**Hand-over after the visit to the home-inspection firm**

Their inspectors crawl under floors and through attics on their elbows. They want a four-wheeled, radio-controlled camera crawler to go in instead. We expect to sell 300 a year.

**Getting in and around**
- Access openings are 420 mm wide and 200 mm high. The carrying case takes 450 mm of length.
- It must turn round within a 600 mm circle and drive at 0.8 m/s or more on the level.
- It must cross 100 mm pipes, joists and steps, with 45 mm of ground clearance.
- It will roll over out of reach, and must then drive on.
- Weight: 6 kg at most.

**Seeing**
- A steady recorded picture, from straight overhead to 25° below level, and 900 lumens.
- Live video on their 5.8 GHz handsets, 250 m in the open.

**Working day**
- Three hours on one battery, driving a third of the time with the lamps dimmed. Spares travel in cabin baggage, so each pack stays under 100 Wh. Packs are changed on site without tools.
- Dust, mud, drips and up to 40 °C. No immersion.
- A stuck machine gets dragged out by a gloved hand: allow 150 N.

**Must fit what they own**
- Spare wheels of the truck standard: 17 mm hexagon, M12 x 1 nut, 3.8 inch bead.
- Nose accessories up to 0.5 kg, on four M3 threads: two upright pairs 147 mm apart, 14.5 mm between the threads of a pair.

**Money and shop**
Parts and labour should stay under €1,300 each, and tooling for the whole product under €40,000. We are a small plastics-printing shop. Our printer beds are 250 x 210 mm, and two people do all the assembly.

## Design

## What the crawl space asks of the wheels

I plan on 4.67 kg, which is 45.8 N.

- **Slope of 30°:** 45.8 × sin 30° / 4 × 0.0855 m = 0.49 N m per wheel.
- **Turning on the spot at a friction of 1:** the tyres drag sideways at 112 mm from the middle and drive at 141 mm. Each needs 45.8/4 × 112/141 × 0.0855 = 0.78 N m.
- **One wheel hauling half the weight over an edge:** 22.9 × 0.0855 = 1.96 N m.
- **Landing on one wheel:** I allow twice the whole weight, 92 N, with as much again sideways at the tread.

## A body that has no right way up

The tyres are 171 mm across and the body is 60 mm thick, centred on the axles. Inverted, its lowest points are the hatch screws, 38 mm from axle height, so it still clears the floor by 47 mm.

| Choice | Alternative | Why the alternative loses |
|---|---|---|
| Fixed wheels, steered by speed difference | Steered front wheels | At 30° of lock the tyre's inner edge would cut about 28 mm into the body's side |
| A motor for each wheel | A motor and belt for each side | Each motor must do the work of two, and a 224 mm belt run needs guarding from grit |
| Motors reaching out into the rims | Motors wholly inside the body | Only 47 mm would remain between them; the camera pod is 88 mm wide |
| Camera sunk in the nose | Camera on a mast | A rollover lands on the mast |
| Three stabilised axes | Tilt only | The horizon rolls with every stone |

The wheelbase is 224 mm and the track 282 mm. A wheelbase shorter than the track keeps the turning torque down.

## Wheel drives

Each wheel has a 12 V, 37 mm brushed gearmotor, used at 1 N m. It would stall at about 2.6 N m on the pack, and its bridge limits it to 2.0 N m at 3.7 A. That just covers the 1.96 N m case, for the two seconds before the current is cut back. With a 0.5 kg accessory on the nose the same case needs 2.17 N m, and the wheel stalls; the larger pack alone makes it 2.04 N m. Lower gearing or a stronger motor must carry pack, arm and accessory together. At 113 rpm the speed is 113/60 × π × 0.171 = 1.0 m/s.

The motor's 6 mm shaft must not carry the wheel. A 7075 hub runs in two sealed bearings, 6901 and 6802, with centres 14.2 mm apart. The tyre's middle plane lies 5.8 mm inboard of the inner one, so the landing puts 92 × 20/14.2 = 130 N on it, and the sideways 92 N adds up to 92 × 85.5/14.2 = 554 N. Both bearings have static ratings above 1 kN. The shaft slides in a D-bore and gives only torque.

## The belly: armour, tie and radiator

The 250 mm printer bed cannot take a 308 mm body, so there are two tubs, joined by spigots and lugs. A bent 2 mm aluminium skid plate ties tubs and pod together. Between the tyres the belly arches up by 9 mm, where a step's edge meets it.

A closed plastic body would hold heat. Radio, video unit and lamp sinks therefore stand on the plate in thermal paste. They give off about 13.6 W; at an estimated 2 K/W the plate runs 27 K above the air. At 40 °C that makes 67 °C, which burns a bare hand in seconds, so a hot-surface warning, 30 x 16 mm, is stuck on the tail wall just above the handle, where no joist scrapes it off, and the machine must be lifted by that plastic handle.

## Camera and light

Roll comes first, then yaw, then pitch, so the axes stay square when the camera looks straight up. Three 16 mm direct-drive motors give 0.006 N m each, and 0.015 N m at peak. With allowances for out-of-balance mass:

- **Pitch:** 30 g at 5 mm, 0.0015 N m.
- **Yaw:** 40 g at 5 mm on a 30° tilt, 0.001 N m.
- **Roll:** 50 g hanging 15 mm low at 30°, 0.0037 N m.

The leads run through 4 mm bores on the axes and take the motion as twist. Roll is held to ±30° and yaw to ±20° by the recess.

Four 260 lm LEDs sit behind acrylic panes, two facing forward and two in the upper bevel. Bent strips of pure aluminium carry their heat to the plate.

## Three hours from one pack

The mean draw is 19 W, so three hours take 57 Wh. A three-cell 5,200 mAh pack holds 11.1 × 5.2 = 57.7 Wh. It sits between foam pads under a hatch with a captive thumb screw. Four motors at their limit draw 14.8 A and everything else about 3.5 A, so the main fuse is 20 A. The front motors' pairs run along the side walls, clear of the battery well. The two antennas lie inside the plastic walls.

## Where the tooling money goes

Moulds for two tubs, a pod and a cradle would use up the tooling budget for only 300 of each a year. I print those, and keep the moulds for the wheels, at 1,200 a year from one set of tools.

| Pieces | Material | Process | What it asks of the shape |
|---|---|---|---|
| Tubs, pod, door, lid, nose strip, cradle, handle, housings | ASA | Filament printing | Fit the bed; threads in brass inserts |
| Deck, hatches | ASA sheet, 3 mm | Laser cutting | Flat; the 272 mm deck is too long to print |
| Skid plate | Aluminium 5052 | Laser and bend | One thickness, 2 mm inside radius |
| Lamp sinks | Aluminium 1050 | Laser and bend | Plain strips |
| Motor plates, bearing caps | Aluminium 6061 | Turning | Pilots cut in one chucking with the bores |
| Hubs | Aluminium 7075 | Turning from hexagon bar | The wheel hexagon is the bar itself |
| Rims | PA6-GF30 | Injection moulding | Draft; slides for the bead channels |
| Tyres | Natural rubber | Compression moulding | Tapered knobs |
| Foam inserts | Polyurethane | Moulding | Tapered cells |
| Gimbal links | PA12 | Nylon powder printing | Thin walls; bearing seats turned afterwards |
| Lamp panes | Acrylic, 2 mm | Laser cutting | Flat |
| Battery pads | Foam | Laser cutting | Flat |
| Control board, lamp boards | FR4 | Made by a board shop | Flat; 2 oz outer copper |

Motors, bearings, camera, video unit, radio, battery, plugs, warning label and screws are bought.

## Building and opening it

1. Join the tubs and screw on the skid plate. Fit lamps, switch, warning label, handle and control board.
2. Bolt on the motor housings. Slide in the motors, then the bench-built hub units.
3. Fit cradle, radio and wiring, then the pod. The gimbal drops in on its own door, held by two screws from below.
4. Close deck and lid, fit the wheels, and load card and battery.

A wheel comes off with one nut. Battery and memory card have separate hatches.

## Check against the brief

- **Openings and case:** met as modelled; 375 wide, 171 high, about 395 long. The larger pack makes it 410 long, and the stowed arm must still fit openings and case.
- **600 mm turning circle:** met as modelled; the diagonal is about 545 mm, or 556 mm at 410 long. The stowed arm must stay inside the circle.
- **6 kg:** met at 4.67 kg as modelled; the larger pack makes it 4.87 kg, which leaves 1.13 kg for the arm, the longer body and other changes. Weigh the first build, since denser prints add to it.
- **Ground clearance:** met as modelled; 52 mm under the screw heads before the tyres sag, 62 mm under the arch. Sag may take 7 mm: measure it at full weight, and use firmer foam if it takes more.
- **0.8 m/s:** met at 1.0 m/s, and about 0.9 m/s on a pack run down to 9.9 V.
- **Driving on after a rollover:** met upside down, though the picture is then inverted and reaches only 30° up. Missed if it comes to rest on its side: it can stand on two rims, and must then be pulled over. It needs a motor-driven arm that can push it over to either side; torque, stowage and weight have to be worked out.
- **100 mm obstacles:** pipes to be tested. A full step or square joist is probably missed on ordinary ground: its edge lies 14.5 mm above the axle, and I estimate about 90 mm at a friction of 1. Taller tyres would not cure it, since under a 200 mm opening the axle stays below the edge. The righting arm must sit at the tail and lift the rear wheels up as well, with motors geared lower or stronger for the added weight but still good for 0.8 m/s; lift, gearing and the front wheels' grip on the riser have to be proved on a test step, and on a joist, where the arm must also free the belly.
- **View:** met, 90° up and 30° down. At full down-tilt the chin cuts in 20 to 25° below the picture's centre.
- **Steady picture:** to be tested.
- **900 lumens:** probably missed; the LEDs are rated at 1,040 lm, or about 957 after 8% loss in the panes, and they give about a tenth less when hot, some 860. Brighter LEDs are needed, then a measurement.
- **5.8 GHz link, 250 m:** to be tested. The firm must first say which signal its handsets take, and the radio be chosen to match.
- **Three hours:** missed; a new pack has 1% in hand, and only if it is drained to the end. With a tenth left in, it gives 57.7 × 0.9 = 52 Wh, or 2.7 hours. An aged pack will fall further short, as will driving on full light. It takes 8,000 mAh: 88.8 Wh, less a fifth for age and a tenth left in, gives 64 Wh, to be checked against the heavier machine's draw. That adds about 200 g and 28 × 8/5.2 − 28 = 15 mm of thickness, for which the body must grow between arch and rear axle.
- **Cabin baggage, and changing packs without tools:** met; 57.7 Wh, or 88.8 Wh with the larger pack.
- **40 °C:** missed at full light. The sinks' tips run an estimated 40 K above the air and must be dimmed at 75 °C, so from about 35 °C. Thicker sinks must keep the tips within 75 − 40 = 35 K of the air. The plate alone takes an estimated 27 K of that, so it has to be measured before the thickness is worked out. Radio and video unit must be rated for a base at 67 °C.
- **Dust, mud and drips:** to be tested. The hatches have drip lips but no gaskets, and the camera recess drains through the floor.
- **150 N pull:** to be tested; about 19 MPa in the grip, against roughly 40 MPa for ASA, and 75 N on each of the two M4 inserts in the tail. Try the 111 x 32 mm opening with the firm's gloves, and deepen the handle if it is tight.
- **Wheel standard and accessory pattern:** met at hexagon, thread, bead and nose. A spare wheel whose seat lies less than 32.5 mm outboard of its middle will stand further out and widen the machine; at less than 10 mm on both sides it no longer passes the 420 mm opening. The firm must give its wheels' offset before the hubs are settled. The 0.5 kg load is to be tested.
- **Printer beds:** met; the larger tub is 168 x 191 mm.
- **€1,300 and €40,000:** not costed. Printed bodies, sheet decks and one set of wheel tools serve both. Parts and tools need quotes, and a timed build must show that two people can assemble 300 a year.

There are no wheel encoders. Current cut-back in a stall, lamp dimming and stopping on a lost link all depend on firmware still to be written. Should it hang, a stalled motor turns 3.7² × 2.4 Ω = 33 W into heat in a plastic housing, so each motor is bought with a self-resetting thermal cut-out in its end cap. It opens at 85 °C, short of the 95 °C or so at which ASA gives way; a stalled motor on the first build must show that it opens in time. The model below doesn't have the righting arm with its lower gearing or stronger motors, the larger pack with its longer body, or the brighter LEDs and thicker lamp sinks, and all of them must be in it before release.

design.py (build123d, millimetres) builds the pieces and their assembly, and ends with product, the parts list, where each made piece names the folder of its shop programs. Its other words: bodies: what moves as one, the first standing still; joins: how the copies of a body hold; joints: a tree, each at 0 in the pose drawn; rolls: how it runs on the floor; cables: drawn only; order: each copy with the way it comes from, and how far; show: about six seconds of the product at work; along: threaded on before the wire is fixed; in_place: wound, tied or threaded where it sits; yearly: how many are made in a year; spec: the ratings, loads, sizes and flows of such a product; drives: what moves each axis; tools: tool points with their payload. Part 1 of 3:

FILE: design.py
"""Four-wheeled crawl-space inspection crawler: skid steering, a printed body between four foam-filled tyres, a gimbal camera and four lamps in the nose."""
import functools
import math

from build123d import *


# ---- Wheels. The nose looks toward -y; wheel pieces have their axis along z, outboard up.
TYRE_R, TRACK, WHEELBASE = 85.5, 282, 224
AXLE_Z = TYRE_R
TREAD_PITCHES, CROWN_R, KNOB_TOP_R, KNOB_DRAFT, SIPE = 21, 120, 85.3, 7, 0.8
TREAD_PHASES = (1, 1, -3, -5)
CENTRE_KNOB_AT, MID_KNOB_AT, SHOULDER_KNOB_AT = 6, 22, 37.5
CENTRE_KNOB = [(-4.8, 4.2), (5, 5.3)]  # half outlines: (outward along the axis, round the tyre)
MID_KNOB = [(-6, 3.2), (-4, 4.9), (4, 4.9), (5.8, 2.6)]
SHOULDER_KNOB = [(-7, 2), (-4.5, 5.2), (6.8, 5.6)]
TIE_BAR, TIE_BAR_R, TIE_BAR_SAG = [(-17.5, 3.7), (0, 2.5), (17.5, 3.7)], 83.8, 1.8
SEAM_R, SEAM_W = 83.5, 1
SHOULDER_RIB = [(70.2, 38), (72.2, 38.8), (71.4, 41.4), (66, 41)]  # it links the shoulder knobs at the sidewall's edge: (radius, half width)
CARCASS_R, CARCASS_WALL = 80, 1.6
CARCASS = [(76.6, 28), (73.3, 36), (68.5, 40.4), (62, 42.2), (55, 41.6), (49.4, 39.8)]  # (radius, half width)
LINER = [(75, 27.6), (72, 35.1), (67.7, 39), (61.9, 40.6), (55.3, 40), (51.4, 38.2)]
FOAM_CELLS, FOAM_CELL_D, FOAM_CELL_R = 17, 17, 61.5
BEAD_R, BEAD_IN, BEAD_OUT, FLANGE_R, FLANGE_T = 47, 34, 38, 49, 2  # 3.8 inch truck bead
RIM_BORE_R, RIM_GUARD, SPOKES = 45.3, 46.5, 6
RIM_SEAT, RIM_WEB, RIM_BOSS_FOOT, RIM_RIB_FOOT, RIM_SKIRT_R, RIM_SKIRT_FOOT = 32.5, 3, 24, 20, 15.5, 18.5
RIM_WEB_R = RIM_BORE_R - 1.3  # the bore narrows toward the web, as its draft
RIM_VENT_D, RIM_VENT_Z = 2, -30  # between the foam's foot and the inboard bead
HEX_AF, STUD_D, STUD_PITCH = 17, 12, 1  # 17 mm truck hexagon, M12 x 1

# ---- Drives: z runs outward from the pad on the body's side.
HOUSING_D, HOUSING_L, HOUSING_BORE, HOUSING_FOOT = 55, 41, 37.6, 5
HOUSING_BOLT_R, HOUSING_SLOT, PILOT_H = 24, 8, 1.5
GEARBOX_D, GEARBOX_L, CAN_D, CAN_L, TAG_L, TAG_AT = 37, 26.5, 35, 40, 4, 12
MOTOR_PCD, MOTOR_SCREWS, MOTOR_TAP, BUSH_D, BUSH_L = 28, 4, 4, 12, 6  # face of the 37 mm gearmotor with a central shaft, type GA37
SHAFT_D, SHAFT_L, SHAFT_FLAT, FLAT_L = 6, 21, 2.5, 12
PLATE_D, PLATE_T, CAP_BOLT_R = 52, 3, 23
CAP_SKIRT, PILOT_PLAY = 2.5, 0.02  # the plate is centred on the motor's boss, and the cap's skirt on the plate's rim, both H7/g6
HUB_BEARING, WHEEL_BEARING = (12, 24, 6, 15.8), (15, 24, 5, 17.9)  # 6901 inboard and 6802 outboard, both sealed: bore, outside, width, inner ring
HUB_Z, HUB_BEARING_AT, WHEEL_BEARING_AT, HUB_L = 47.5, 2.3, 17, 45
JOURNAL_FIT, CAP_SEAT_D = 0.01, WHEEL_BEARING[1] + 0.02  # the inner rings are pressed on, m5; the outer rings slide in and are bonded
CAP_T, CAP_NOSE_D, CAP_LAND_D = 3, 29, 21.5
HUB_WAIST_D, HUB_SHOULDER, HUB_RELIEF_D, HUB_RELIEF_W, HUB_CHAMFER = 14.6, (16.8, 1), 10.4, 2, 0.5
HUB_MOUTH, HUB_D_BORE_TO, HUB_CLEAR_D, D_BORE_PLAY = (6.2, 2.8), 15, 6.5, 0.1  # the D-bore has more play than the two pilots together
CIRCLIP, CIRCLIP_GROOVE_W = (11.5, 15.2, 1), 1.1  # DIN 471 for a shaft of 12: groove, outside, thickness

# ---- Body: its pieces have their origin in the middle of the robot, at axle height.
NOSE_Y, TOP, BEVEL = 154, 30, 14
FACE_X, SIDE_X, PAD_X, CHEEK_Y, PAD_HALF, PAD_TOP, PAD_BEVEL = 87, 92, 94, 147.5, 29, 28, 16
FACET = [(80.5, 140, 30), (87, 147, 23), (92.5, 122, 30)]
SHEET, FLOOR_T, END_WALL, SEAM = 3, 3, 6, 0.2  # walls
FLOOR, LEDGE = FLOOR_T - TOP, TOP - SHEET
ROOM = [(79, 150), (79, 138), (86, 126), (86, 80), (88, 76)]
DECK, DECK_SEAM = [(77, 136), (88.5, 122.5)], 0.6
SPLIT_Y = 4  # two tubs, to suit the printer's bed
SPLIT_FLANGE, CABLE_WAY = (71, 8), ((76, 86), (-10, 11))  # inner x and thickness; limits in x and z
SPLIT_SPIGOT, SPLIT_LAP, SPLIT_LUGS, SPLIT_SCREW = 6, 10, (12, 19, 23), (78, 9.5)  # how far each reaches into the rear tub; heights of the two lugs' faces
BOSS_D, BOSS_H, TAB_T, INSERT_HOLE = 8, 5.6, 5, 5.5
DECK_NOSE_SCREW, DECK_TAIL_SCREW, DECK_SIDE_X, DECK_SIDE_Y = (53.5, -131.5), (40, 128), 84, 98.5
DECK_BAY_SCREWS = [(-48.3, -78), (48.3, -78), (-48.3, -33), (48.3, -33), (0, -4.7)]
DECK_CRADLE_SCREW = (-16.5, 42.8)
BATTERY_HATCH = [(-78, 15), (-21.5, 15), (-21.5, 47.5), (70, 47.5), (70, 90), (-78, 90)]
HATCH_TAB, BATTERY_THUMB = (18, 16), (74, 68.7)
CARD_HATCH, CARD_HATCH_AT, CARD_THUMB = (76, 26), (2, -79), (28, -79)
HATCH_PLAY = 0.6  # more seam at the edges that face away from the tongues, so that a hatch drops in without being slid home
THUMB_THREAD, THUMB_WAIST_D, THUMB_WELL_D = 4.5, 2.2, 4.6  # captive: the thread runs through the tapped hatch, and leaves its insert inside a well
TONGUE, TONGUE_LAP, CARD_TONGUE_Y, BATTERY_TONGUES_Y = (11, 10), 4, -74, (35, 68)
LIP_OUT, LIP_IN, LIP_T = 2.5, 2, 2  # a lip runs under each hatch's seam, so far beyond the hatch and under it
POCKET_PLAY, POCKET_WALL, TONGUE_DIP = 0.5, 1.2, 1.2  # the lip drops round tongues and rib; a tongue dips as its hatch swings
HATCH_RIB, HATCH_RIB_AT = (112, 8), (-2, 88.3)  # keeps the hatch flat against the battery pads
ACCESSORY_X, ACCESSORY_PITCH, ACCESSORY_D, ACCESSORY_L, ACCESSORY_KNURL = 73.5, 14.5, 5.3, 5, 12
ACCESSORY_HOLE, ACCESSORY_COLLAR = 4.8, 0.8  # the knurl, 5.3 across, melts into the hole and is drawn at its size
ACCESSORY_BOSS = (9, 8)  # diameter, and depth from the nose: it closes the hole behind each insert
ARCH, ARCH_RISE, ARCH_PLAY, ARCH_WALL = 41, 9, 0.5, 1.6  # the floor rises between the tyres, where the edge of a step or a pipe meets it
SKID, SKID_CORNER, SKID_T, SKID_BEND_R = [(77, -127), (SIDE_X, -48), (SIDE_X, 48), (50, 101)], 6, 2, 2  # its screws leave 52 of ground clearance before the tyres sag
SKI_L, SKI_ANGLE = 10, 12  # its front end turns up into a rebate behind the chin, so that no edge catches
SKID_DRAIN, SKID_DRAIN_CORNER = [(10, -116), (24, -116), (24, -111), (14, -94), (10, -94)], 1.5  # one on each side of the keel under the gimbal
SKID_SCREWS = {"nose": (73, -114), "front": (74, -66), "front arch": (78, 0), "rear arch": (83, 22.5), "rear": (42, 95), "cheek": (35.5, -114), "pod": (34, -50), "door": (9, -84)}
WINDOW_PLAY = 0.4  # round radio, video unit and lamp sinks, which stand on the skid plate in windows of the floor; their thermal paste fills it
HANDLE_X, HANDLE_Z, HANDLE_REACH, HANDLE_BAR, HANDLE_GRIP, HANDLE_FOOT = 62.5, -9, 43, 14, 11, 5  # 111 x 32 for a gloved hand, within the tyres' length
SWITCH_D, SWITCH_L, SWITCH_Z, SWITCH_WELL, SWITCH_PANEL = 19, 24, 5, (25, 4), 7  # sunk in the tail, above the handle
WARNING, WARNING_AT = (30, 16, 0.3), (34, 7)  # hot-surface label on the tail, between switch and handle's foot: x and z

# ---- Lamps
LAMP_X, LAMP_Z = 55.5, 1.8
PANE, PANE_T, PANE_SUNK, PANE_CORNER = (13, 16.8), 2, 0.6, 2.8
LAMP_BOARD, LAMP_CORNER, LAMP_PLAY, PCB_T = (10.8, 14.8), 1.8, 0.4, 1.6
LED_SIZE, LED_Y, LAMP_SCREW_Y = 5, 0.5, -4.9
ANODE_PAD, CATHODE_PAD = (2, 5.6), (-2, 5.6)
SINK_X, SINK_T, SINK_BEND_R, SINK_TAIL_Y, SINK_TIP = (52.5, 67), 3, 4, -86, 4.5
SINK_GAP, SINK_HEEL_Z, SINK_SLOPE, SINK_SLIDE = 0.8, -10, 30, 15  # the air between sink and nose wall; where and how steeply it runs down to its foot; how far it slides into place
SINK_NOTCH, SINK_SCREWS_Y = (59.5, 5.2, 15.5), (-101, -91.5)  # x, from z, to z
THERMISTOR, THERMISTOR_AT = (5, 8, 2), (63.3, 4)  # x and z, on the sink's back

# ---- Camera pod
POD_X, POD_BACK, POD_CORNER, POD_WALL, BAY_WALL = 44, -10, 14, 2, 2.4
LID_FRONT, LID_NOTCH, BROW = -135.5, [(37.2, -135.5), (32, -119), (18, -99.5)], (2.4, 4)
LID_SCREWS = [(-39.5, -121), (39.5, -121), (0, -60.5)]
MOUTH, MOUTH_KNEE_R, SILL_Y, SILL_DROP = [(23, -19.7), (37.2, 23.5), (37.2, 31)], 25, -145, 4.5
RECESS_X, RECESS_BACK, BULKHEAD_T = 35.5, -84, 4
RECESS, RECESS_PLAN = [(27, FLOOR), (RECESS_X, -8), (RECESS_X, 31)], [(RECESS_X, SILL_Y), (RECESS_X, -108), (23, RECESS_BACK)]
RECESS_BLENDS = (12, 6)  # where its side walls turn in, and where they meet the bulkhead
SCOOP, SCOOP_R = (45, 2.7), 80  # a hollow in the sill's edge, under the camera's view: width and depth
DRAIN = [(27, -134.5), (27, -117), (13, -95), (13, -90)]  # the roll arm swings in this opening of the floor, over the skid plate's keel; water and grit leave by its drains
POD_ROOM = [(24, RECESS_BACK + BULKHEAD_T), (38, -107), (POD_X, -107), (POD_X, 0)]
DOOR_W, DOOR_LAP = 28, 2
DOOR_FOOT, DOOR_PORT = (8, 7), (10, 8.5)  # depth and height; diameter and height
GROMMET_D, GROMMET_BORE, GROMMET_GROOVE, GROMMET_LIP, MEMBRANE_T = 13, 7.5, 2, 1.5, 0.8
LEADS_X, ROLL_LEAD_Z = {"yaw": 1.4, "camera": 0.15, "pitch": -1.1}, 6  # where the gimbal's leads pass the membrane: three side by side on the roll axis, and one below
POD_PORT, POD_PORT_AT = (16, 14), (13, 13)
POD_SCREW, POD_SCREW_SLANT, POD_SCREW_BORE, POD_SCREW_SUNK, POD_INSERT_AT = (36.4, 9.6), 42, 6, 5.5, 13.6
STRIP, STRIP_T, STRIP_CORNER, STRIP_DOWN, STRIP_SCREW_X = (83, 15.2), 2.5, 6.5, 11, 36.3

# ---- Gimbal: roll on the pod's door, then yaw, then pitch. Arm, yoke and head have their origin where the three axes cross.
GIMBAL_Y, GIMBAL_Z, HEAD_TILT = -121, 10.5, 14
HEAD, HEAD_FULLNESS, HEAD_FRONT, HEAD_BACK, HEAD_WALL, HEAD_CHAMFER, HEAD_SEAM = (31, 28.5), 3.4, 16, 12, 1.5, 1.5, (0.4, 0.2)
LENS_RING_D, LENS_D, GLASS_D = 19.3, 15.5, 13.5
CAMERA_D, CAMERA_BODY = 17, (-4, 5)
TRUNNION_D, TRUNNION_X, TRUNNION_BLEND, YOKE_POD_D, YOKE_POD_BORE, YOKE_CAP_T = 21, 19.8, 1.2, 20.5, 17, 1.5
YOKE = [(20.6, 0), (25.5, 0), (25.5, -20), (19.5, -30), (0, -30), (0, -21.5), (17, -21.5), (20.6, -17)]
YOKE_GROOVE = [(22, -5), (24.3, -5), (24.3, -18.9), (19.5, -25), (0, -25), (0, -22.6), (18, -22.6), (22, -17.8)]
YOKE_DEPTH, YOKE_HUB_D, YOKE_HUB_BLEND, YOKE_GROOVE_DEPTH, YOKE_CAP_SCREW, YOKE_CAP_BOSS = 12, 19.5, 4, 3.2, 14, 1
ARM_FRONT, ARM_BACK, ARM_HUB_BACK, ARM_TOP, YAW_SEAT, ARM_FOOT, ARM_W, ARM_BENDS = 21.6, 27.6, 30, -31.5, -33, -38, 12, (2, 7)
ARM_WALL, ARM_KEEPER, ARM_KEEPERS_AT, ARM_CUP_CHAMFER = 1.1, 3, (-19, 13), 1.5  # a bar across each lead channel: its thickness and width, the upright's z and the foot's y
TORQUER_D, TORQUER_L, TORQUER_BASE, TORQUER_PCD, TORQUER_SHAFT, TORQUER_LEAD_AT = 16, 8, 3.5, 10, 5, 6
LEAD_BORE = 4  # in all three axes. The plugs, 2.8 x 1.2 and up to 11 long, pass the bores end first, and turn each corner in the open
LEAD_SLOT, LEAD_SLIT, LEAD_SLOT_TURN = 3.2, 1.8, 35  # the camera's lead is laid sideways into the idler pin
IDLER_BEARING = (6, 13, 5, 8.2)  # 686
IDLER_PIN_D, IDLER_SEAT_D = IDLER_BEARING[0] - 0.02, IDLER_BEARING[1] + 0.02  # both rings are bonded
BACK_T, BACK_SCREWS = 2, [(10, 8.6), (-10, -8.6)]
BOND, SEAT_PLAY = 0.1, 0.3  # on the diameter: of a moulded seat that is glued, and of a sintered one
PITCH_RANGE, PITCH_TOOTH, PITCH_NOTCH_R, PITCH_OVERRUN = (-30, 90), (2.3, 4, 4.3), 8.2, 18  # from level; the hard stop lies 5 degrees beyond each end
BASE_R, BASE_CENTRE, BASE_FOOT, BASE_TOP, BASE_T = 21.3, -7, -26.5, 15, 2  # heights from the roll axis
DAMPERS, DAMPER_D, DAMPER_NECK, DAMPER_LIP = (10, 11), 6, 4, 1

# ---- Electrics, all
BATTERY, BATTERY_EDGE, BATTERY_AT, STRAP = (138, 28, 43), 2.5, (-3, 67.5), (20, 1, 36)  # the strap's width, thickness and tab
PAD, PAD_PITCH, END_PAD, SIDE_PAD_X, SQUEEZE = (30, 22, 6), 96, (16, 20, 4), 22, 0.25  # soft open-cell polyurethane, 15 kPa at that squeeze: 20 N on the hatch, 5 N on each wall
CRADLE_WALL, PLUG_BAY_X, PLUG_BAY_FRONT = 2, (-77, -23), 16.5  # 19 for finger and thumb at the two ends of the battery plug
LEAD_NOTCH_X, LEAD_NOTCH_Z, END_PAD_Z = (-72, -28), 8, -1  # the notch between bay and well passes the pack's leads, and a finger behind the fuse
CRADLE_SCREWS, CRADLE_SEAT_Z, CRADLE_EAR, PANEL_Z, PANEL_T = [(-63, 44.2), (-6, 42), (76, 81)], -22, 4, -3, 2.4
INLET_AT, FUSE_AT, FUSE_HOLDER_SIZE, FLANGE_PITCH, XT_PITCH = (sum(PLUG_BAY_X) / 2, 26), (-40.5, 43.5), (16, 9), 25, 7.2
RADIO, RADIO_AT, RADIO_SCREW, VIDEO, VIDEO_AT, VIDEO_SCREW, UNIT_TAP = (60, 34, 18), (36, 10.5), 22, (14, 35, 52), (-20, -62), 12, 5
RADIO_PORTS, RADIO_COAX = {"network": (-20, -7), "data": (10, 9)}, [(25, -10), (25, 0)]
VIDEO_PORTS = {"video": (12, 33), "network": (12, 44)}  # y and z on its inner face
FINE_PORTS_Y, FINE_PORTS_Z, FINE_PLUG, CAMERA_PLUG, FINE_PLUG_SUNK = -10, (34.5, 38.5, 46.5, 42.5), (6, 1.2, 2.8), (11, 1.2, 2.8), 1.5  # roll, yaw, pitch, camera
CARD, CARD_AT, CARD_SUNK = (1, 11, 15), (-0.7, -13), 11  # microSD; its slot lies across the unit, 9 from the hatch's seam
ANTENNA, ANTENNA_AT = (40, 10, 1.5), [(-45, 15), (52, 3)]
BOARD, BOARD_Y, BOARD_Z, BOARD_HOLE = (124, 44), 113, -20, (57.5, 17.5)
# XT60, and JST VH 2, PH 4, PH 2, XH 4 and GH 4: length, width, socket height, plug above it. No plug fits a socket of another rail.
PLUGS = {"power": (16, 8.4, 12, 8), "motor": (7.9, 8.5, 10.9, 5.6), "lamp": (9.9, 4.5, 6, 2), "video": (5.9, 4.5, 6, 2), "data": (12.4, 5.8, 7, 3), "network": (8.3, 4.3, 4.1, 1.7)}
PLUS_PIN = {"power": XT_PITCH / 2, "motor": -1.98, "lamp": -3}  # along a plug, from its middle; minus lies opposite
PIN_HOLES = {"power": 4.5, "motor": 1.7}  # drills of the heavy sockets
POWER_WIRE, MOTOR_WIRE, LAMP_WIRE, FINE_WIRE, MICRO_COAX = 3.3, 1.8, 1.2, 1, 1.4  # 14, 20 and 24 AWG, 7 cores of 36 AWG, and 24 coaxial cores of 44 AWG
GRIP = 0.04  # of sprung contacts on a plug, blade or card
SOCKETS = {"J1": ("power", -21, -13, 0), "J2": ("motor", -55, -6.5, 270), "J3": ("motor", 55, -6.5, 90), "J4": ("motor", -55, 6.5, 270), "J5": ("motor", 55, 6.5, 90),
           "J6": ("lamp", -43.5, -17, 0), "J7": ("lamp", 43.5, -17, 0), "J8": ("video", 18, -17, 0), "J9": ("data", 31, -17, 0)}  # kind, x, y, turn

UP = (Align.CENTER, Align.CENTER, Align.MIN)
DOWN = (Align.CENTER, Align.CENTER, Align.MAX)
SIDES = (-1, 1)
CLEARANCE = {2: 2.4, 2.5: 2.9, 3: 3.4, 4: 4.5}
SUNK_HEAD = {2: 4.5, 3: 6.75}  # ISO 10642
YOKE_IN, YOKE_OUT, YOKE_BAR_TOP, YOKE_FOOT = YOKE[0][0], YOKE[1][0], YOKE[5][1], YOKE[4][1]
ARCH_TOP = ARCH_RISE - TOP
ARCH_FLOOR, CRADLE_FLOOR, LAMP_DEPTH = ARCH_TOP + ARCH_WALL, FLOOR + CRADLE_WALL, END_WALL + SINK_GAP
BATTERY_Z = CRADLE_FLOOR + (1 - SQUEEZE) * PAD[2]
WELL = [size + 2 * (1 - SQUEEZE) * END_PAD[2] for size in BATTERY[:2]]  # only foam touches the pack, so that a large or swollen one still fits
HUB_BEARING_TO, WHEEL_BEARING_TO = HUB_BEARING_AT + HUB_BEARING[2], WHEEL_BEARING_AT + WHEEL_BEARING[2]
HUB_HEX_FROM, HUB_HEX_TO = WHEEL_BEARING_TO + HUB_SHOULDER[1], TRACK / 2 - PAD_X + RIM_SEAT - HUB_Z
CAP_Z = HOUSING_L + PLATE_T
CAP_LAND_FROM, CAP_LAND_TO, CAP_L = (HUB_Z - CAP_Z + at for at in (HUB_BEARING_TO, WHEEL_BEARING_AT, WHEEL_BEARING_TO))


def facing(point, normal, across=None):
    """A place on a face: z points out of it."""
    return Plane(point, x_dir=across, z_dir=normal).location


def both(points):
    """Points (x, ...) on both sides of the robot."""
    return [(side * x, *rest) for x, *rest in points for side in SIDES]


def closed(half):
    """The outline that a right half makes with its mirror image."""
    return [*half, *((-x, y) for x, y in reversed(half))]


def ring(radius, count, start=0, z=0):
    return [Rot(0, 0, start + 360 * k / count) * Pos(radius, 0, z) for k in range(count)]


def upright(points, z):
    return [Pos(x, y, z) for x, y in points]


def lifted(places, height):
    return [place * Pos(0, 0, height) for place in places]


# ---- Places. A seat is the mouth of an insert; its screw stands above it by the thickness that it holds.
BODY = Pos(0, 0, AXLE_Z)
CORNERS = [(side, end) for end in SIDES for side in SIDES]
PADS = [facing((side * PAD_X, end * WHEELBASE / 2, 0), (side, 0, 0), (0, -1, 0)) for side, end in CORNERS]
SPINDLES = [pad * Rot(0, 0, phase) for pad, phase in zip(PADS, TREAD_PHASES)]
WHEELS = lifted(SPINDLES, TRACK / 2 - PAD_X)
FRONT_LAMPS = [facing((side * LAMP_X, -NOSE_Y, LAMP_Z), (0, -1, 0), (1, 0, 0)) for side in SIDES]
UPPER_LAMPS = [facing((side * LAMP_X, BEVEL / 2 - NOSE_Y, TOP - BEVEL / 2), (0, -1, 1), (0, side, side)) for side in SIDES]
LAMPS = FRONT_LAMPS + UPPER_LAMPS
CHIN = facing((0, -NOSE_Y, BEVEL - TOP), (0, -1, -1), (1, 0, 0)) * Pos(0, -STRIP_DOWN, 0)
SLANT = math.radians(POD_SCREW_SLANT)
POD_SCREW_AXES = [facing((side * POD_SCREW[0], -NOSE_Y, end * POD_SCREW[1]), (-side * math.sin(SLANT), -math.cos(SLANT), 0)) for side, end in CORNERS]
GIMBAL = Pos(0, GIMBAL_Y, GIMBAL_Z)
CAMERA = GIMBAL * Rot(-HEAD_TILT, 0, 0)
OPTIC = facing((0, 0, 0), (0, -1, 0), (1, 0, 0))
YOKE_CAPS = [facing((side * YOKE_OUT, 0, 0), (side, 0, 0), (0, 0, -1)) for side in SIDES]
HEAD_COVER = facing((0, HEAD_BACK, 0), (0, 1, 0), (1, 0, 0))
GIMBAL_BASE = facing((0, RECESS_BACK - DAMPER_LIP, GIMBAL_Z), (0, -1, 0), (1, 0, 0))
ROLL_MOTOR, YAW_MOTOR = Pos(0, 0, BASE_T) * Rot(0, 0, 90), Pos(0, 0, YAW_SEAT) * Rot(0, 0, -90)  # on the base, and on the arm
TORQUERS = [GIMBAL_BASE * ROLL_MOTOR, GIMBAL * YAW_MOTOR, GIMBAL * YOKE_CAPS[0] * Pos(0, 0, -YOKE_CAP_BOSS) * Rot(180, 0, 0)]
ROLL_ROTOR_END = RECESS_BACK - DAMPER_LIP - BASE_T - TORQUER_L - GIMBAL_Y
IDLER = GIMBAL * facing((TRUNNION_X - IDLER_BEARING[2], 0, 0), (1, 0, 0))
HANDLE = facing((0, NOSE_Y, HANDLE_Z), (0, 1, 0), (1, 0, 0))
WARNING_PLACE = facing((WARNING_AT[0], NOSE_Y, WARNING_AT[1]), (0, 1, 0), (1, 0, 0))
SWITCH = facing((0, NOSE_Y - SWITCH_WELL[1], SWITCH_Z), (0, 1, 0), (1, 0, 0))
BOARD_PLACE = Pos(0, BOARD_Y, BOARD_Z)
BOARD_HOLES = [(side * BOARD_HOLE[0], end * BOARD_HOLE[1]) for side, end in CORNERS]
RADIO_PLACE, VIDEO_PLACE = Pos(*RADIO_AT, ARCH_TOP), Pos(*VIDEO_AT, -TOP)
RADIO_TAPS = [facing((side * RADIO_SCREW, 0, 0), (0, 0, -1)) for side in SIDES]
VIDEO_TAPS = [facing((0, end * VIDEO_SCREW, 0), (0, 0, -1)) for end in SIDES]
SINK_SCREWS = both([(sum(SINK_X) / 2, y) for y in SINK_SCREWS_Y])
BELLY_SEATS = {**{use: [facing((x, y, ARCH_TOP if abs(y) < ARCH else -TOP), (0, 0, -1)) for x, y in both([at])] for use, at in SKID_SCREWS.items()},
               "radio": [RADIO_PLACE * tap for tap in RADIO_TAPS], "video": [VIDEO_PLACE * tap for tap in VIDEO_TAPS], "sink": [facing((x, y, -TOP), (0, 0, -1)) for x, y in SINK_SCREWS]}
FLUSH, BUTTONED = ("front arch", "rear arch", "radio", "nose", "cheek", "sink"), ("front", "rear", "pod", "video", "door")  # nothing stands out in the arch or under the nose
INLET, FUSE_HOLDER = (Pos(*at, PANEL_Z) for at in (INLET_AT, FUSE_AT))
GROMMET = facing((0, RECESS_BACK + BULKHEAD_T, DOOR_PORT[1]), (0, 1, 0), (-1, 0, 0))
THERMISTORS = [facing((x, LAMP_DEPTH + SINK_T - NOSE_Y, z), (0, 1, 0), (1, 0, 0)) for x, z in both([THERMISTOR_AT])]
PAD_SPOTS = [(BATTERY_AT[0] + side * PAD_PITCH / 2, BATTERY_AT[1]) for side in SIDES]
END_PADS = [*(facing((BATTERY_AT[0] + side * WELL[0] / 2, BATTERY_AT[1], END_PAD_Z), (-side, 0, 0), (0, 1, 0)) for side in SIDES),
            *(facing((SIDE_PAD_X, BATTERY_AT[1] + end * WELL[1] / 2, END_PAD_Z), (0, -end, 0), (1, 0, 0)) for end in SIDES)]
CARD_HATCH_END, BATTERY_HATCH_END = CARD_HATCH_AT[0] - CARD_HATCH[0] / 2, BATTERY_HATCH[0][0]
TONGUES = [Pos(x - TONGUE_LAP + TONGUE[0] / 2, y, LEDGE - SHEET) for x, y in [(CARD_HATCH_END, CARD_TONGUE_Y), *((BATTERY_HATCH_END, y) for y in BATTERY_TONGUES_Y)]]
DECK_FRONT_SCREWS = [*both([DECK_NOSE_SCREW, (DECK_SIDE_X, -DECK_SIDE_Y), (DECK_SIDE_X, 0)]), *DECK_BAY_SCREWS]
DECK_REAR_SCREWS = both([DECK_TAIL_SCREW, (DECK_SIDE_X, DECK_SIDE_Y)])
DECK_SCREWS = [*DECK_FRONT_SCREWS, *DECK_REAR_SCREWS, DECK_CRADLE_SCREW]
SEATS = {
    "deck front": upright(DECK_FRONT_SCREWS, LEDGE),
    "deck rear": upright(DECK_REAR_SCREWS, LEDGE),
    "deck cradle": upright([DECK_CRADLE_SCREW], LEDGE),
    "lid": upright(LID_SCREWS, LEDGE),
    "card thumb": upright([CARD_THUMB], LEDGE - THUMB_THREAD),
    "battery thumb": upright([BATTERY_THUMB], LEDGE - THUMB_THREAD),
    "strip": [CHIN * Pos(side * STRIP_SCREW_X, 0, -STRIP_T) for side in SIDES],
    "split": upright(both([SPLIT_SCREW]), SPLIT_LUGS[1]),
    "skid front": BELLY_SEATS["nose"] + BELLY_SEATS["front"] + BELLY_SEATS["front arch"],
    "skid rear": BELLY_SEATS["rear"] + BELLY_SEATS["rear arch"],
    "skid pod": BELLY_SEATS["cheek"] + BELLY_SEATS["pod"],
    "door": lifted(BELLY_SEATS["door"], -FLOOR_T),
    "board": [BOARD_PLACE * Pos(x, y) for x, y in BOARD_HOLES],
    "cradle": upright(CRADLE_SCREWS, CRADLE_SEAT_Z),
    "inlet": [unit * Pos(side * FLANGE_PITCH / 2, 0) for unit in (INLET, FUSE_HOLDER) for side in SIDES],
    **{f"cap {k}": [pad * seat for seat in ring(CAP_BOLT_R, 4, z=HOUSING_L)] for k, pad in enumerate(PADS, 1)},
}
HOUSING_SEATS = [pad * seat for pad in PADS for seat in ring(HOUSING_BOLT_R, 4, 45)]
HANDLE_SEATS = [HANDLE * Pos(side * HANDLE_X, 0) for side in SIDES]
ACCESSORY_SEATS = [facing((side * ACCESSORY_X, -NOSE_Y, end * ACCESSORY_PITCH / 2), (0, -1, 0)) for side, end in CORNERS]
DAMPER_SPOTS = [(side * DAMPERS[0], end * DAMPERS[1]) for side, end in CORNERS]
DAMPER_SEATS = [GIMBAL_BASE * Pos(x, y, -DAMPER_LIP) for x, y in DAMPER_SPOTS]
YOKE_CAP_SEATS = [cap * Pos(YOKE_CAP_SCREW, 0) for cap in YOKE_CAPS]
BACK_SEATS = [HEAD_COVER * Pos(x, y) for x, y in BACK_SCREWS]


# ---- Features that the pieces share
def outline(points, mode=Mode.ADD):
    """A polygon in the open sketch, whichever way its points run."""
    turns = sum(a[0] * b[1] - a[1] * b[0] for a, b in zip(points, [*points[1:], points[0]]))
    Polygon(*(points if turns > 0 else points[::-1]), align=None, mode=mode)


def octagon(half_length, half_height, bevel):
    outline(closed([(half_length - bevel, -half_height), (half_length, bevel - half_height), (half_length, half_height - bevel), (half_length - bevel, half_height)]))


def block(xs, ys, zs, mode=Mode.ADD):
    """A box between limits."""
    with Locations((min(xs), min(ys), min(zs))):
        Box(abs(xs[1] - xs[0]), abs(ys[1] - ys[0]), abs(zs[1] - zs[0]), align=Align.MIN, mode=mode)


def bore(places, d, depth, lead_in=0):
    """Holes that go down from their places."""
    with Locations(*places):
        Cylinder(d / 2, depth, align=DOWN, mode=Mode.SUBTRACT)
        if lead_in:
            Cone(d / 2, d / 2 + lead_in, lead_in, align=DOWN, mode=Mode.SUBTRACT)


def countersink(places, size, depth):
    bore(places, CLEARANCE[size], depth, (SUNK_HEAD[size] - CLEARANCE[size]) / 2)


def posts(places, d, foot):
    """Bosses from the height foot up to each place."""
    for place in places:
        with Locations(place):
            Cylinder(d / 2, place.position.Z - foot, align=DOWN)


def turned(points, mode=Mode.ADD):
    """A body of revolution about z, from (radius, z) points."""
    with BuildSketch(Plane.XZ) as section:
        outline(points)
    revolve(section.sketch, Axis.Z, mode=mode)


def quartered(points):
    """The outline that one corner's points make in all four corners."""
    return closed([*((x, -y) for x, y in points), *reversed(points)])


# ---- Wheel
def knob(at, half_outline, depth, sipe_at, sipe_size, sipe_open=0):
    """A tread block, square to the crown at its distance from the middle. Its sipe is a ring, or a U that opens outward (1) or inward (-1)."""
    lean = math.asin(at / CROWN_R)
    top = Plane((KNOB_TOP_R - CROWN_R * (1 - math.cos(lean)), 0, at), x_dir=(-math.sin(lean), 0, math.cos(lean)), z_dir=(math.cos(lean), 0, math.sin(lean)))
    with BuildPart() as part:
        with BuildSketch(top):
            outline([*half_outline, *((u, -v) for u, v in reversed(half_outline))])
        extrude(amount=-depth, taper=-KNOB_DRAFT)
        with BuildSketch(top):
            with Locations((sipe_at, 0)):
                Rectangle(*sipe_size)
            with Locations((sipe_at + sipe_open * SIPE, 0)):
                Rectangle(sipe_size[0] - 2 * SIPE * (not sipe_open), sipe_size[1] - 2 * SIPE, mode=Mode.SUBTRACT)
        extrude(amount=-SIPE, mode=Mode.SUBTRACT)
    return part.part


def tread_pitch():
    """One pitch of the tread: a row of two centre and two shoulder knobs, then two knobs on a tie bar."""
    row = [knob(CENTRE_KNOB_AT, CENTRE_KNOB, 6.5, 0.2, (4.6, 4.6)), knob(SHOULDER_KNOB_AT, SHOULDER_KNOB, 12.5, -1, (8, 5.2), -1)]
    mid = knob(MID_KNOB_AT, MID_KNOB, 7, 2.3, (5, 5), 1)
    with BuildPart() as bridge:
        top = Plane((TIE_BAR_R, 0, 0), x_dir=(0, 0, 1), z_dir=(1, 0, 0))
        with BuildSketch(top):
            outline([*TIE_BAR, *((u, -v) for u, v in reversed(TIE_BAR))])
        extrude(amount=-6, taper=-KNOB_DRAFT)
        half = TIE_BAR[-1][0]
        saddle = (half**2 + TIE_BAR_SAG**2) / (2 * TIE_BAR_SAG)
        with Locations((TIE_BAR_R - TIE_BAR_SAG + saddle, 0, 0)):
            Cylinder(saddle, 12, rotation=(90, 0, 0), mode=Mode.SUBTRACT)
        with BuildSketch(top):
            with Locations(*both([(7.5, 0)])):
                Rectangle(11, SIPE)
        extrude(amount=-TIE_BAR_SAG - 0.5, mode=Mode.SUBTRACT)
        add([mid, mid.mirror(Plane.XY)])
    return [*row, *(k.mirror(Plane.XY) for k in row), bridge.part.rotate(Axis.Z, 180 / TREAD_PITCHES)]


def casing(crown_r, side, foot):
    """The tyre's section within one of its surfaces: a crown arc, two sidewalls, and the points of the foot."""
    flip = lambda points: [(r, -z) for r, z in points]
    with BuildSketch(Plane.XZ) as section:
        with BuildLine():
            ThreePointArc(flip(side)[0], (crown_r, 0), side[0])
            Spline(*side)
            Spline(*flip(side))
            Polyline(side[-1], *foot, *flip(foot)[::-1], flip(side)[-1])
        make_face()
    return section.sketch


@functools.cache
def tyre_room():
    with BuildPart() as room:
        revolve(casing(CARCASS_R - CARCASS_WALL, LINER, [(FLANGE_R + 0.5, BEAD_IN), (0, BEAD_IN)]), Axis.Z)
    return room.part


@functools.cache
def solid_tyre():
    pitch = tread_pitch()
    with BuildPart() as tyre:
        revolve(casing(CARCASS_R, CARCASS, [(CARCASS[-1][0], BEAD_OUT), (BEAD_R + BOND / 2, BEAD_OUT)]), Axis.Z)
        turned([(CARCASS_R - 1, -0.8 * SEAM_W), (SEAM_R, -SEAM_W / 2), (SEAM_R, SEAM_W / 2), (CARCASS_R - 1, 0.8 * SEAM_W)])
        for side in SIDES:
            turned([(r, side * z) for r, z in SHOULDER_RIB])
        with PolarLocations(0, TREAD_PITCHES):
            add(pitch)
    return tyre.part


def make_tyre():
    with BuildPart() as tyre:
        add(solid_tyre())
        add(tyre_room(), mode=Mode.SUBTRACT)
    return tyre.part


def make_foam():
    with BuildPart() as foam:
        revolve(casing(CARCASS_R - CARCASS_WALL, [LINER[0], (71.8, 34), (62, 38), (53, 36), (49.8, 31)], [(BEAD_R - 0.6, 28), (BEAD_R - 1.3, 0.5)]), Axis.Z)
        with BuildSketch(), PolarLocations(FOAM_CELL_R, FOAM_CELLS):
            Circle(FOAM_CELL_D / 2)
        extrude(amount=BEAD_OUT + 1, both=True, taper=-1, mode=Mode.SUBTRACT)
    return foam.part


def rim_barrel():
    """The outside of the barrel, with a channel for each bead: (radius, z), inboard to outboard."""
    channel = [(BEAD_R - 0.2, BEAD_IN - 1.8), (FLANGE_R, BEAD_IN - 1.6), (FLANGE_R, BEAD_IN - 0.2), (BEAD_R, BEAD_IN), (BEAD_R, BEAD_OUT), (FLANGE_R, BEAD_OUT + 0.2), (FLANGE_R, BEAD_OUT + FLANGE_T)]
    return [*((r, -z) for r, z in reversed(channel)), *channel]


def make_rim():
    face, lip = RIM_SEAT + RIM_WEB, BEAD_OUT + FLANGE_T
    with BuildPart() as rim:
        turned([(RIM_BORE_R, -lip), *rim_barrel(), (BEAD_R - 0.2, lip), (BEAD_R - 0.5, RIM_GUARD), (RIM_BORE_R - 0.3, RIM_GUARD), (RIM_WEB_R, face), (0, face), (0, RIM_SEAT), (RIM_WEB_R, RIM_SEAT)])
        # Two vents let the glued tyre breathe, so that it keeps its size in heat, cold and thin air
        bore([facing((side * BEAD_R, 0, RIM_VENT_Z), (side, 0, 0)) for side in SIDES], RIM_VENT_D, BEAD_R - RIM_WEB_R)
        # Six windows leave six spokes, each with a rib behind it
        with BuildSketch(Plane.XY.offset(face)):
            with PolarLocations(31, SPOKES, 180 / SPOKES):
                outline([(-9, -4.5), (8, -13), (8, 13), (-9, 4.5)])
            fillet(vertices(), 3)
        extrude(amount=-RIM_WEB, taper=2, mode=Mode.SUBTRACT)
        with BuildSketch(Plane.XY.offset(RIM_SEAT)):
            with PolarLocations((RIM_SKIRT_R + RIM_BORE_R + 1) / 2, SPOKES):
                Rectangle(RIM_BORE_R - RIM_SKIRT_R - 1, 2.4)
        extrude(amount=RIM_RIB_FOOT - RIM_SEAT, taper=1)
        # The skirt laps the bearing cap as a dirt labyrinth
        turned([(RIM_SKIRT_R, RIM_SKIRT_FOOT), (RIM_SKIRT_R + 1.7, RIM_SKIRT_FOOT), (RIM_SKIRT_R + 2, RIM_SEAT), (RIM_SKIRT_R - 0.3, RIM_SEAT)])
        with BuildSketch(Plane.XY.offset(RIM_SEAT)):
            RegularPolygon(HEX_AF / 2 + 2.6, 6, major_radius=False)
        extrude(amount=RIM_BOSS_FOOT - RIM_SEAT, taper=1)
        with BuildSketch(Plane.XY.offset(RIM_SEAT)):
            RegularPolygon(HEX_AF / 2 + 0.08, 6, major_radius=False)
        extrude(amount=RIM_BOSS_FOOT - RIM_SEAT, taper=-0.6, mode=Mode.SUBTRACT)
        bore([Pos(0, 0, face)], STUD_D + 0.3, RIM_WEB)
    return rim.part


# ---- Wheel drive
def make_motor_housing():
    with BuildPart() as housing:
        Cylinder(HOUSING_D / 2, HOUSING_L, align=UP)
        bore([Pos(0, 0, HOUSING_L)], HOUSING_BORE, HOUSING_L, 0.8)
        Cone(HOUSING_BORE / 2 + PILOT_H + 0.7, HOUSING_BORE / 2, PILOT_H + 0.7, align=UP, mode=Mode.SUBTRACT)
        with BuildSketch(Plane.XY.offset(HOUSING_FOOT)):
            with PolarLocations(HOUSING_BOLT_R + HOUSING_SLOT / 2, 4, 45):
                RectangleRounded(2 * HOUSING_SLOT, HOUSING_SLOT, 2)
        extrude(amount=HOUSING_L, mode=Mode.SUBTRACT)
        bore(ring(HOUSING_BOLT_R, 4, 45, HOUSING_FOOT), CLEARANCE[4], HOUSING_FOOT)
        bore(ring(CAP_BOLT_R, 4, z=HOUSING_L), 4, INSERT_HOLE)
    return housing.part


def motor_screws(z):
    return ring(MOTOR_PCD / 2, MOTOR_SCREWS, 45, z)


def make_motor_plate():
    """Its bore takes the motor's boss, and its rim is the pilot of the bearing cap."""
    boss, rim, edge = BUSH_D / 2, (PLATE_D - PILOT_PLAY) / 2, HUB_CHAMFER
    with BuildPart() as plate:
        turned([(boss + edge, 0), (rim, 0), (rim, PLATE_T - edge), (rim - edge, PLATE_T), (boss, PLATE_T), (boss, edge)])
        bore(ring(CAP_BOLT_R, 4, z=PLATE_T), CLEARANCE[3], PLATE_T)
        countersink(motor_screws(PLATE_T), 3, PLATE_T)
    return plate.part


def make_bearing_cap():
    """A flanged sleeve with a bearing's seat at each end; the land between them takes the wheel's side thrust both ways. A skirt centres it on the motor plate."""
    seat, land, nose, pilot, flange_r, edge = CAP_SEAT_D / 2, CAP_LAND_D / 2, CAP_NOSE_D / 2, PLATE_D / 2, HOUSING_D / 2, HUB_CHAMFER
    with BuildPart() as cap:
        turned([(seat + edge, 0), (pilot, 0), (pilot, edge - CAP_SKIRT), (pilot + edge, -CAP_SKIRT), (flange_r, -CAP_SKIRT),
                (flange_r, CAP_T - edge), (flange_r - edge, CAP_T), (nose, CAP_T), (nose, CAP_L - edge), (nose - edge, CAP_L), (seat + edge, CAP_L),
                (seat, CAP_L - edge), (seat, CAP_LAND_TO), (land, CAP_LAND_TO), (land, CAP_LAND_FROM), (seat, CAP_LAND_FROM), (seat, edge)])
        bore(ring(CAP_BOLT_R, 4, z=CAP_T), CLEARANCE[3], CAP_T)
    return cap.part


def hub_journals():
    """The hub's outside from its inboard end to the hexagon: (radius, z)."""
    small, large, waist, shoulder = (d / 2 for d in (HUB_BEARING[0] + JOURNAL_FIT, WHEEL_BEARING[0] + JOURNAL_FIT, HUB_WAIST_D, HUB_SHOULDER[0]))
    return [(small - 0.3, 0), (small, 0.3), (small, HUB_BEARING_TO), (waist, HUB_BEARING_TO), (waist, WHEEL_BEARING_AT - 1), (large, WHEEL_BEARING_AT), (large, WHEEL_BEARING_TO), (shoulder, WHEEL_BEARING_TO), (shoulder, HUB_HEX_FROM)]


def d_bore():
    """The section that takes the motor's shaft and its flat."""
    with BuildSketch() as section:
        Circle((SHAFT_D + D_BORE_PLAY) / 2)
        split(bisect_by=Plane.XZ.offset(-SHAFT_FLAT - D_BORE_PLAY / 2))
    return section.sketch


def make_hub():
    """It runs in two bearings of its own; the motor's shaft slides in the D-bore and gives only torque."""
    stud, edge, corner = STUD_D / 2, HUB_CHAMFER, HEX_AF / math.sqrt(3) + 0.1
    bevel, relief = corner - HEX_AF / 2 + 0.1, HUB_HEX_TO + HUB_RELIEF_W
    with BuildPart() as hub:
        with BuildSketch():
            RegularPolygon(HEX_AF / 2, 6, major_radius=False)
        extrude(amount=HUB_L)
        turned([(0, 0), *hub_journals(), (corner, HUB_HEX_FROM + bevel), (corner, HUB_HEX_TO - bevel), (corner - bevel, HUB_HEX_TO), (HUB_RELIEF_D / 2, HUB_HEX_TO), (HUB_RELIEF_D / 2, relief),
                (stud, relief), (stud, HUB_L - 2 * edge), (stud - 2 * edge, HUB_L), (0, HUB_L)], Mode.INTERSECT)
        add(Pos(0, 0, HUB_BEARING_AT - CIRCLIP_GROOVE_W) * make_ring(CIRCLIP[0], HUB_WAIST_D, CIRCLIP_GROOVE_W), mode=Mode.SUBTRACT)
        extrude(d_bore(), HUB_L, dir=(0, 0, 1), mode=Mode.SUBTRACT)
        bore([Rot(180, 0, 0)], *HUB_MOUTH, edge)
        bore([Pos(0, 0, HUB_L)], HUB_CLEAR_D, HUB_L - HUB_D_BORE_TO)
    return hub.part


# ---- Body
@functools.cache
def hull():
    """The skin of the body: bevelled at both ends, with a pad for each motor housing and a facet at each corner."""
    with BuildPart() as skin:
        with BuildSketch(Plane.YZ):
            octagon(NOSE_Y, TOP, BEVEL)
        extrude(amount=FACE_X)
        with BuildSketch(Plane.YZ.offset(FACE_X)):
            octagon(NOSE_Y, TOP, BEVEL)
        with BuildSketch(Plane.YZ.offset(SIDE_X)):
            octagon(CHEEK_Y, TOP, PAD_BEVEL)
        loft(ruled=True)
        for end in SIDES:
            with BuildSketch(Plane.YZ.offset(SIDE_X)), Locations((end * WHEELBASE / 2, 0)):
                octagon(CHEEK_Y - WHEELBASE / 2, TOP, PAD_BEVEL)
            with BuildSketch(Plane.YZ.offset(PAD_X)), Locations((end * WHEELBASE / 2, 0)):
                octagon(PAD_HALF, PAD_TOP, PAD_BEVEL)
            loft(ruled=True)
        for level, end in CORNERS:
            a, b, c = (Vector(x, end * y, level * z) for x, y, z in FACET)
            split(bisect_by=Plane(a, z_dir=(b - a).cross(c - a) * level * end))
        mirror(about=Plane.YZ)
    return skin.part


def inner_profile():
    """The body's side view, inside its end walls."""
    with BuildSketch(Plane.YZ) as profile:
        octagon(NOSE_Y - END_WALL, LEDGE, BEVEL - SHEET + END_WALL * math.tan(math.radians(22.5)))
    return profile.sketch


@functools.cache
def tub_room():
    corbel = 4
    with BuildPart() as room:
        with BuildSketch(Plane.XY.offset(LEDGE - corbel)) as plan:
            outline(quartered(ROOM))
        extrude(amount=FLOOR - LEDGE + corbel)
        extrude(plan.sketch, corbel, taper=45)
        extrude(inner_profile(), PAD_X, both=True, mode=Mode.INTERSECT)
        cut_arch(ARCH_WALL)
    return room.part


def pod_plan(grow=0, z=0):
    with BuildSketch(Plane.XY.offset(z)) as plan, Locations((0, POD_BACK + grow)):
        RectangleRounded(2 * (POD_X + grow), 2 * NOSE_Y, POD_CORNER + grow, align=(Align.CENTER, Align.MAX))
    return plan.sketch

def deck_plan(grow=0, z=0):
    with BuildSketch(Plane.XY.offset(z)) as plan:
        outline(quartered(DECK))
        if grow:
            offset(amount=grow, kind=Kind.INTERSECTION)
    return plan.sketch


def battery_hatch_plan(grow=0):
    """The tab of the thumb screw ends short of the tub's ledge, and grows by 0.6 at most."""
    tab = min(grow, 3 * SEAM)
    with BuildSketch() as plan:
        outline(BATTERY_HATCH)
        if grow:
            offset(amount=grow, kind=Kind.INTERSECTION)
        with Locations(BATTERY_THUMB):
            RectangleRounded(HATCH_TAB[0] + 2 * tab, HATCH_TAB[1] + 2 * tab, 4 + tab)
    return plan.sketch


def card_hatch_plan(grow=0):
    with BuildSketch() as plan, Locations(CARD_HATCH_AT):
        Rectangle(CARD_HATCH[0] + 2 * grow, CARD_HATCH[1] + 2 * grow)
    return plan.sketch


def arch_line(half, wall=0):
    """The belly between the axles, or the top of a wall on it: (y, z) from front to rear."""
    return closed([(half + wall * math.sqrt(2), -TOP), (half - ARCH_RISE + wall * math.tan(math.radians(22.5)), ARCH_TOP + wall)])[::-1]


def cut_arch(wall=0):
    with BuildSketch(Plane.YZ) as side:
        outline(arch_line(ARCH, wall))
    extrude(side.sketch, PAD_X, both=True, mode=Mode.SUBTRACT)


def ski_tip(length):
    """The point (y, z) so far up the top of the skid plate's front end."""
    return SKID[0][1] - length * math.cos(math.radians(SKI_ANGLE)), length * math.sin(math.radians(SKI_ANGLE)) - TOP


def ski_rebate():
    """The seat of the skid plate's front end, which bears on it when the nose grounds."""
    (tip_y, tip_z), lead = ski_tip(SKI_L + 0.4), SEAM / math.tan(math.radians(SKI_ANGLE))
    with BuildSketch(Plane.YZ) as side:
        outline([(SKID[0][1] + lead, -TOP), (tip_y, tip_z + SEAM), (tip_y - 0.5, -TOP)])
    extrude(side.sketch, SKID[0][0] + 0.5, both=True, mode=Mode.SUBTRACT)


def floor_window(xs, ys, zs):
    """The opening for a thing that stands between these limits on the skid plate."""
    block(*((min(limits) - WINDOW_PLAY, max(limits) + WINDOW_PLAY) for limits in (xs, ys)), zs, Mode.SUBTRACT)


def span(at, size):
    """The limits in x and y of a box round a point."""
    return [(middle - length / 2, middle + length / 2) for middle, length in zip(at, size)]


def belly_bosses(seats):
    """A boss over each insert of the skid plate."""
    for seat in seats:
        with Locations(seat):
            Cylinder(BOSS_D / 2, BOSS_H, align=DOWN)


def lamp_pockets():
    """A rebate for each pane, and behind it the opening that holds the lamp board."""
    for lamp in LAMPS:
        for (w, h), corner, play, depth in ((PANE, PANE_CORNER, SEAM, PANE_SUNK + PANE_T), (LAMP_BOARD, LAMP_CORNER, LAMP_PLAY, LAMP_DEPTH + SINK_GAP)):
            with BuildSketch(Plane(lamp)) as pocket:
                RectangleRounded(w + 2 * play, h + 2 * play, corner + play)
            extrude(pocket.sketch, -depth, mode=Mode.SUBTRACT)


@functools.cache
def tub():
    """Both tubs in one, with what they share: floor, walls, the deck's recess and the motor pads."""
    with BuildPart() as shell:
        add(hull())
        add(tub_room(), mode=Mode.SUBTRACT)
        extrude(deck_plan(DECK_SEAM, LEDGE), SHEET, mode=Mode.SUBTRACT)
        floor_window(*span(RADIO_AT, RADIO), (ARCH_TOP - 1, ARCH_FLOOR))
        posts(upright([(side * DECK_SIDE_X, end * DECK_SIDE_Y) for side, end in CORNERS], LEDGE), BOSS_D, LEDGE - TAB_T)
        with Locations(*PADS):
            Cone(HOUSING_BORE / 2 + PILOT_H + 0.5, HOUSING_BORE / 2 + 0.5, PILOT_H, align=UP)
        bore(lifted(PADS, PILOT_H), HOUSING_BORE, 20)
        bore(HOUSING_SEATS, 5, 12)
    return shell.part


def deck_tabs(screw):
    """Lugs that reach from an end wall to a pair of deck screws."""
    for x, y in both([screw]):
        posts([Pos(x, y, LEDGE)], BOSS_D, LEDGE - TAB_T)
        block((x - BOSS_D / 2, x + BOSS_D / 2), (y, math.copysign(NOSE_Y - BEVEL + 1, y)), (LEDGE - TAB_T, LEDGE))


def pod_port(y0, y1):
    (x, z), (w, h) = POD_PORT_AT, POD_PORT
    block((x - w / 2, x + w / 2), (y0, y1), (z - h / 2, z + h / 2), Mode.SUBTRACT)


def split_joint(side):
    """The front tub's flange, with a spigot that finds the rear tub's wall and a lug that runs in under the rear tub's own."""
    inner, wall = SPLIT_FLANGE[0], ROOM[-1][0] - SEAM
    (way_in, way_out), way_z = CABLE_WAY
    block((side * inner, side * (SIDE_X - 1)), (SPLIT_Y - SPLIT_FLANGE[1], SPLIT_Y), (FLOOR, LEDGE))
    block((side * way_in, side * way_out), (SPLIT_Y - SPLIT_FLANGE[1], SPLIT_Y), way_z, Mode.SUBTRACT)
    for x, reach, foot in ((way_out, SPLIT_SPIGOT, ARCH_FLOOR + SEAM), (inner, SPLIT_LAP, SPLIT_LUGS[0])):
        tip = SPLIT_Y + reach
        with BuildSketch(Plane.XY.offset(foot)) as plan:
            outline([(side * u, y) for u, y in ((x, SPLIT_Y), (wall, SPLIT_Y), (wall, tip - 1.5), (wall - 0.6, tip), (x, tip))])
        extrude(plan.sketch, SPLIT_LUGS[1] - foot)


def make_front_tub():
    bay_wall = tub_room() & extrude(pod_plan(SEAM + BAY_WALL, FLOOR), 2 * TOP)
    with BuildPart() as front:
        add(tub())
        split(bisect_by=Plane.XZ.offset(-SPLIT_Y))
        add(bay_wall)
        for side in SIDES:  # cheeks for the pod's slanted screws
            block((side * POD_X, side * (SINK_X[0] - 1)), (END_WALL - NOSE_Y, BEVEL + 3 - NOSE_Y), (2 - TOP + BEVEL, TOP - BEVEL - 2))
            split_joint(side)
            floor_window([side * x for x in SINK_X], (sink_line()[1][0] - FLOOR_T / math.tan(math.radians(SINK_SLOPE)), SINK_TAIL_Y + SINK_SLIDE), (-TOP, FLOOR))
        posts(upright(DECK_BAY_SCREWS, LEDGE), BOSS_D, FLOOR)
        belly_bosses(BELLY_SEATS["nose"] + BELLY_SEATS["front"])
        deck_tabs(DECK_NOSE_SCREW)
        with Locations(*ACCESSORY_SEATS):
            Cylinder(ACCESSORY_BOSS[0] / 2, ACCESSORY_BOSS[1], align=DOWN)
        extrude(pod_plan(SEAM, -TOP), 2 * TOP, mode=Mode.SUBTRACT)
        cut_arch()
        ski_rebate()
        pod_port(POD_BACK, POD_BACK + BAY_WALL + 1)
        lamp_pockets()
        bore(ACCESSORY_SEATS, ACCESSORY_HOLE, END_WALL)
        bore(ACCESSORY_SEATS, ACCESSORY_D, ACCESSORY_COLLAR)
        bore(lifted(POD_SCREW_AXES, -POD_SCREW_SUNK), 3.5, POD_INSERT_AT + 5.4 - POD_SCREW_SUNK)
        bore(SEATS["deck front"] + SEATS["split"], 4, INSERT_HOLE)
        bore(SEATS["skid front"], 4, BOSS_H)
    return front.part


def make_rear_tub():
    (boss_x, boss_y), (well_d, well_depth) = SKID_SCREWS["rear arch"], SWITCH_WELL
    with BuildPart() as rear:
        add(tub())
        split(bisect_by=Plane.XZ.offset(-SPLIT_Y), keep=Keep.BOTTOM)
        deck_tabs(DECK_TAIL_SCREW)
        posts(SEATS["board"] + SEATS["cradle"], BOSS_D, FLOOR)
        belly_bosses(SEATS["skid rear"])
        for side in SIDES:
            block((side * SPLIT_FLANGE[0], side * (SIDE_X - 1)), (SPLIT_Y + SEAM, SPLIT_Y + SPLIT_LAP), SPLIT_LUGS[1:])
            block((side * boss_x, side * (SIDE_X - 1)), (boss_y - BOSS_D / 2, boss_y + BOSS_D / 2), (ARCH_TOP, ARCH_TOP + BOSS_H))
        cut_arch()
        with Locations(*HANDLE_SEATS):
            Cylinder(6, END_WALL + 5, align=DOWN)
        with Locations(SWITCH):
            Cylinder(well_d / 2 + 2, SWITCH_PANEL, align=DOWN)
        bore(HANDLE_SEATS, 5, 9)
        bore(lifted([SWITCH], well_depth), well_d, well_depth)
        bore([SWITCH], SWITCH_D + 0.4, SWITCH_PANEL, 0.4)
        bore(upright(both([SPLIT_SCREW]), SPLIT_LUGS[2]), CLEARANCE[3], SPLIT_LUGS[2] - SPLIT_LUGS[1])
        bore(SEATS["deck rear"] + SEATS["board"] + SEATS["cradle"], 4, INSERT_HOLE)
        bore(SEATS["skid rear"], 4, BOSS_H)
    return rear.part


def skid_screws(*uses):
    """Where the screws of those uses enter the skid plate from below."""
    return [place for use in uses for place in lifted(BELLY_SEATS[use], SKID_T)]


def skid_drains():
    with BuildSketch() as drains:
        for side in SIDES:
            outline([(side * x, y) for x, y in SKID_DRAIN])
        fillet(drains.vertices(), SKID_DRAIN_CORNER)
    return drains.sketch


def make_skid_plate():
    """A bent aluminium belly. It ties the tubs and the pod together, guards the gimbal, and gives the heat of the radio, the video unit and the lamp sinks, which stand on it, to the outside air."""
    upper, shift = arch_line(ARCH - ARCH_PLAY), SKID_T * math.tan(math.radians(22.5))
    lower = [(y - math.copysign(shift, y), z - SKID_T) for y, z in upper]
    (ski_x, front), rear, ski = SKID[0], SKID[-1][1], math.radians(SKI_ANGLE)
    tip, knee, under_knee = ski_tip(SKI_L), (front, -TOP), (front - SKID_T * math.tan(ski / 2), -TOP - SKID_T)
    under_tip = (tip[0] - SKID_T * math.sin(ski), tip[1] - SKID_T * math.cos(ski))
    with BuildPart() as skid:
        with BuildSketch(Plane.YZ) as side:
            outline([tip, knee, *upper, (rear, -TOP), (rear, -TOP - SKID_T), *lower[::-1], under_knee, under_tip])
            for corners, radius in (([knee, *upper[::3], *lower[1:3]], SKID_BEND_R), ([under_knee, *upper[1:3], *lower[::3]], SKID_BEND_R + SKID_T)):
                fillet([v for v in side.vertices() if any(math.dist((v.X, v.Y), at) < 0.01 for at in corners)], radius)
        extrude(amount=SIDE_X, both=True)
        with BuildSketch(Plane.XY.offset(-TOP)) as plan:
            outline(closed([(ski_x, under_tip[0]), *SKID]))
            fillet(plan.vertices(), SKID_CORNER)
            add(skid_drains(), mode=Mode.SUBTRACT)
        extrude(amount=TOP, both=True, mode=Mode.INTERSECT)
        bore(skid_screws(*BUTTONED), CLEARANCE[3], SKID_T)
        countersink(skid_screws(*FLUSH), 3, SKID_T)
    return skid.part


def make_deck():
    with BuildPart() as deck:
        extrude(deck_plan(), SHEET)
        extrude(pod_plan(SEAM), SHEET, mode=Mode.SUBTRACT)
        extrude(battery_hatch_plan(SEAM), SHEET, mode=Mode.SUBTRACT)
        countersink(upright(DECK_SCREWS, SHEET), 3, SHEET)
    return deck.part


def hatch(plan, thumb):
    with BuildPart() as plate:
        extrude(plan & Pos(-HATCH_PLAY, 0) * plan, SHEET)
        bore(upright([thumb], SHEET), 3, SHEET)  # tapped M3
    return plate.part
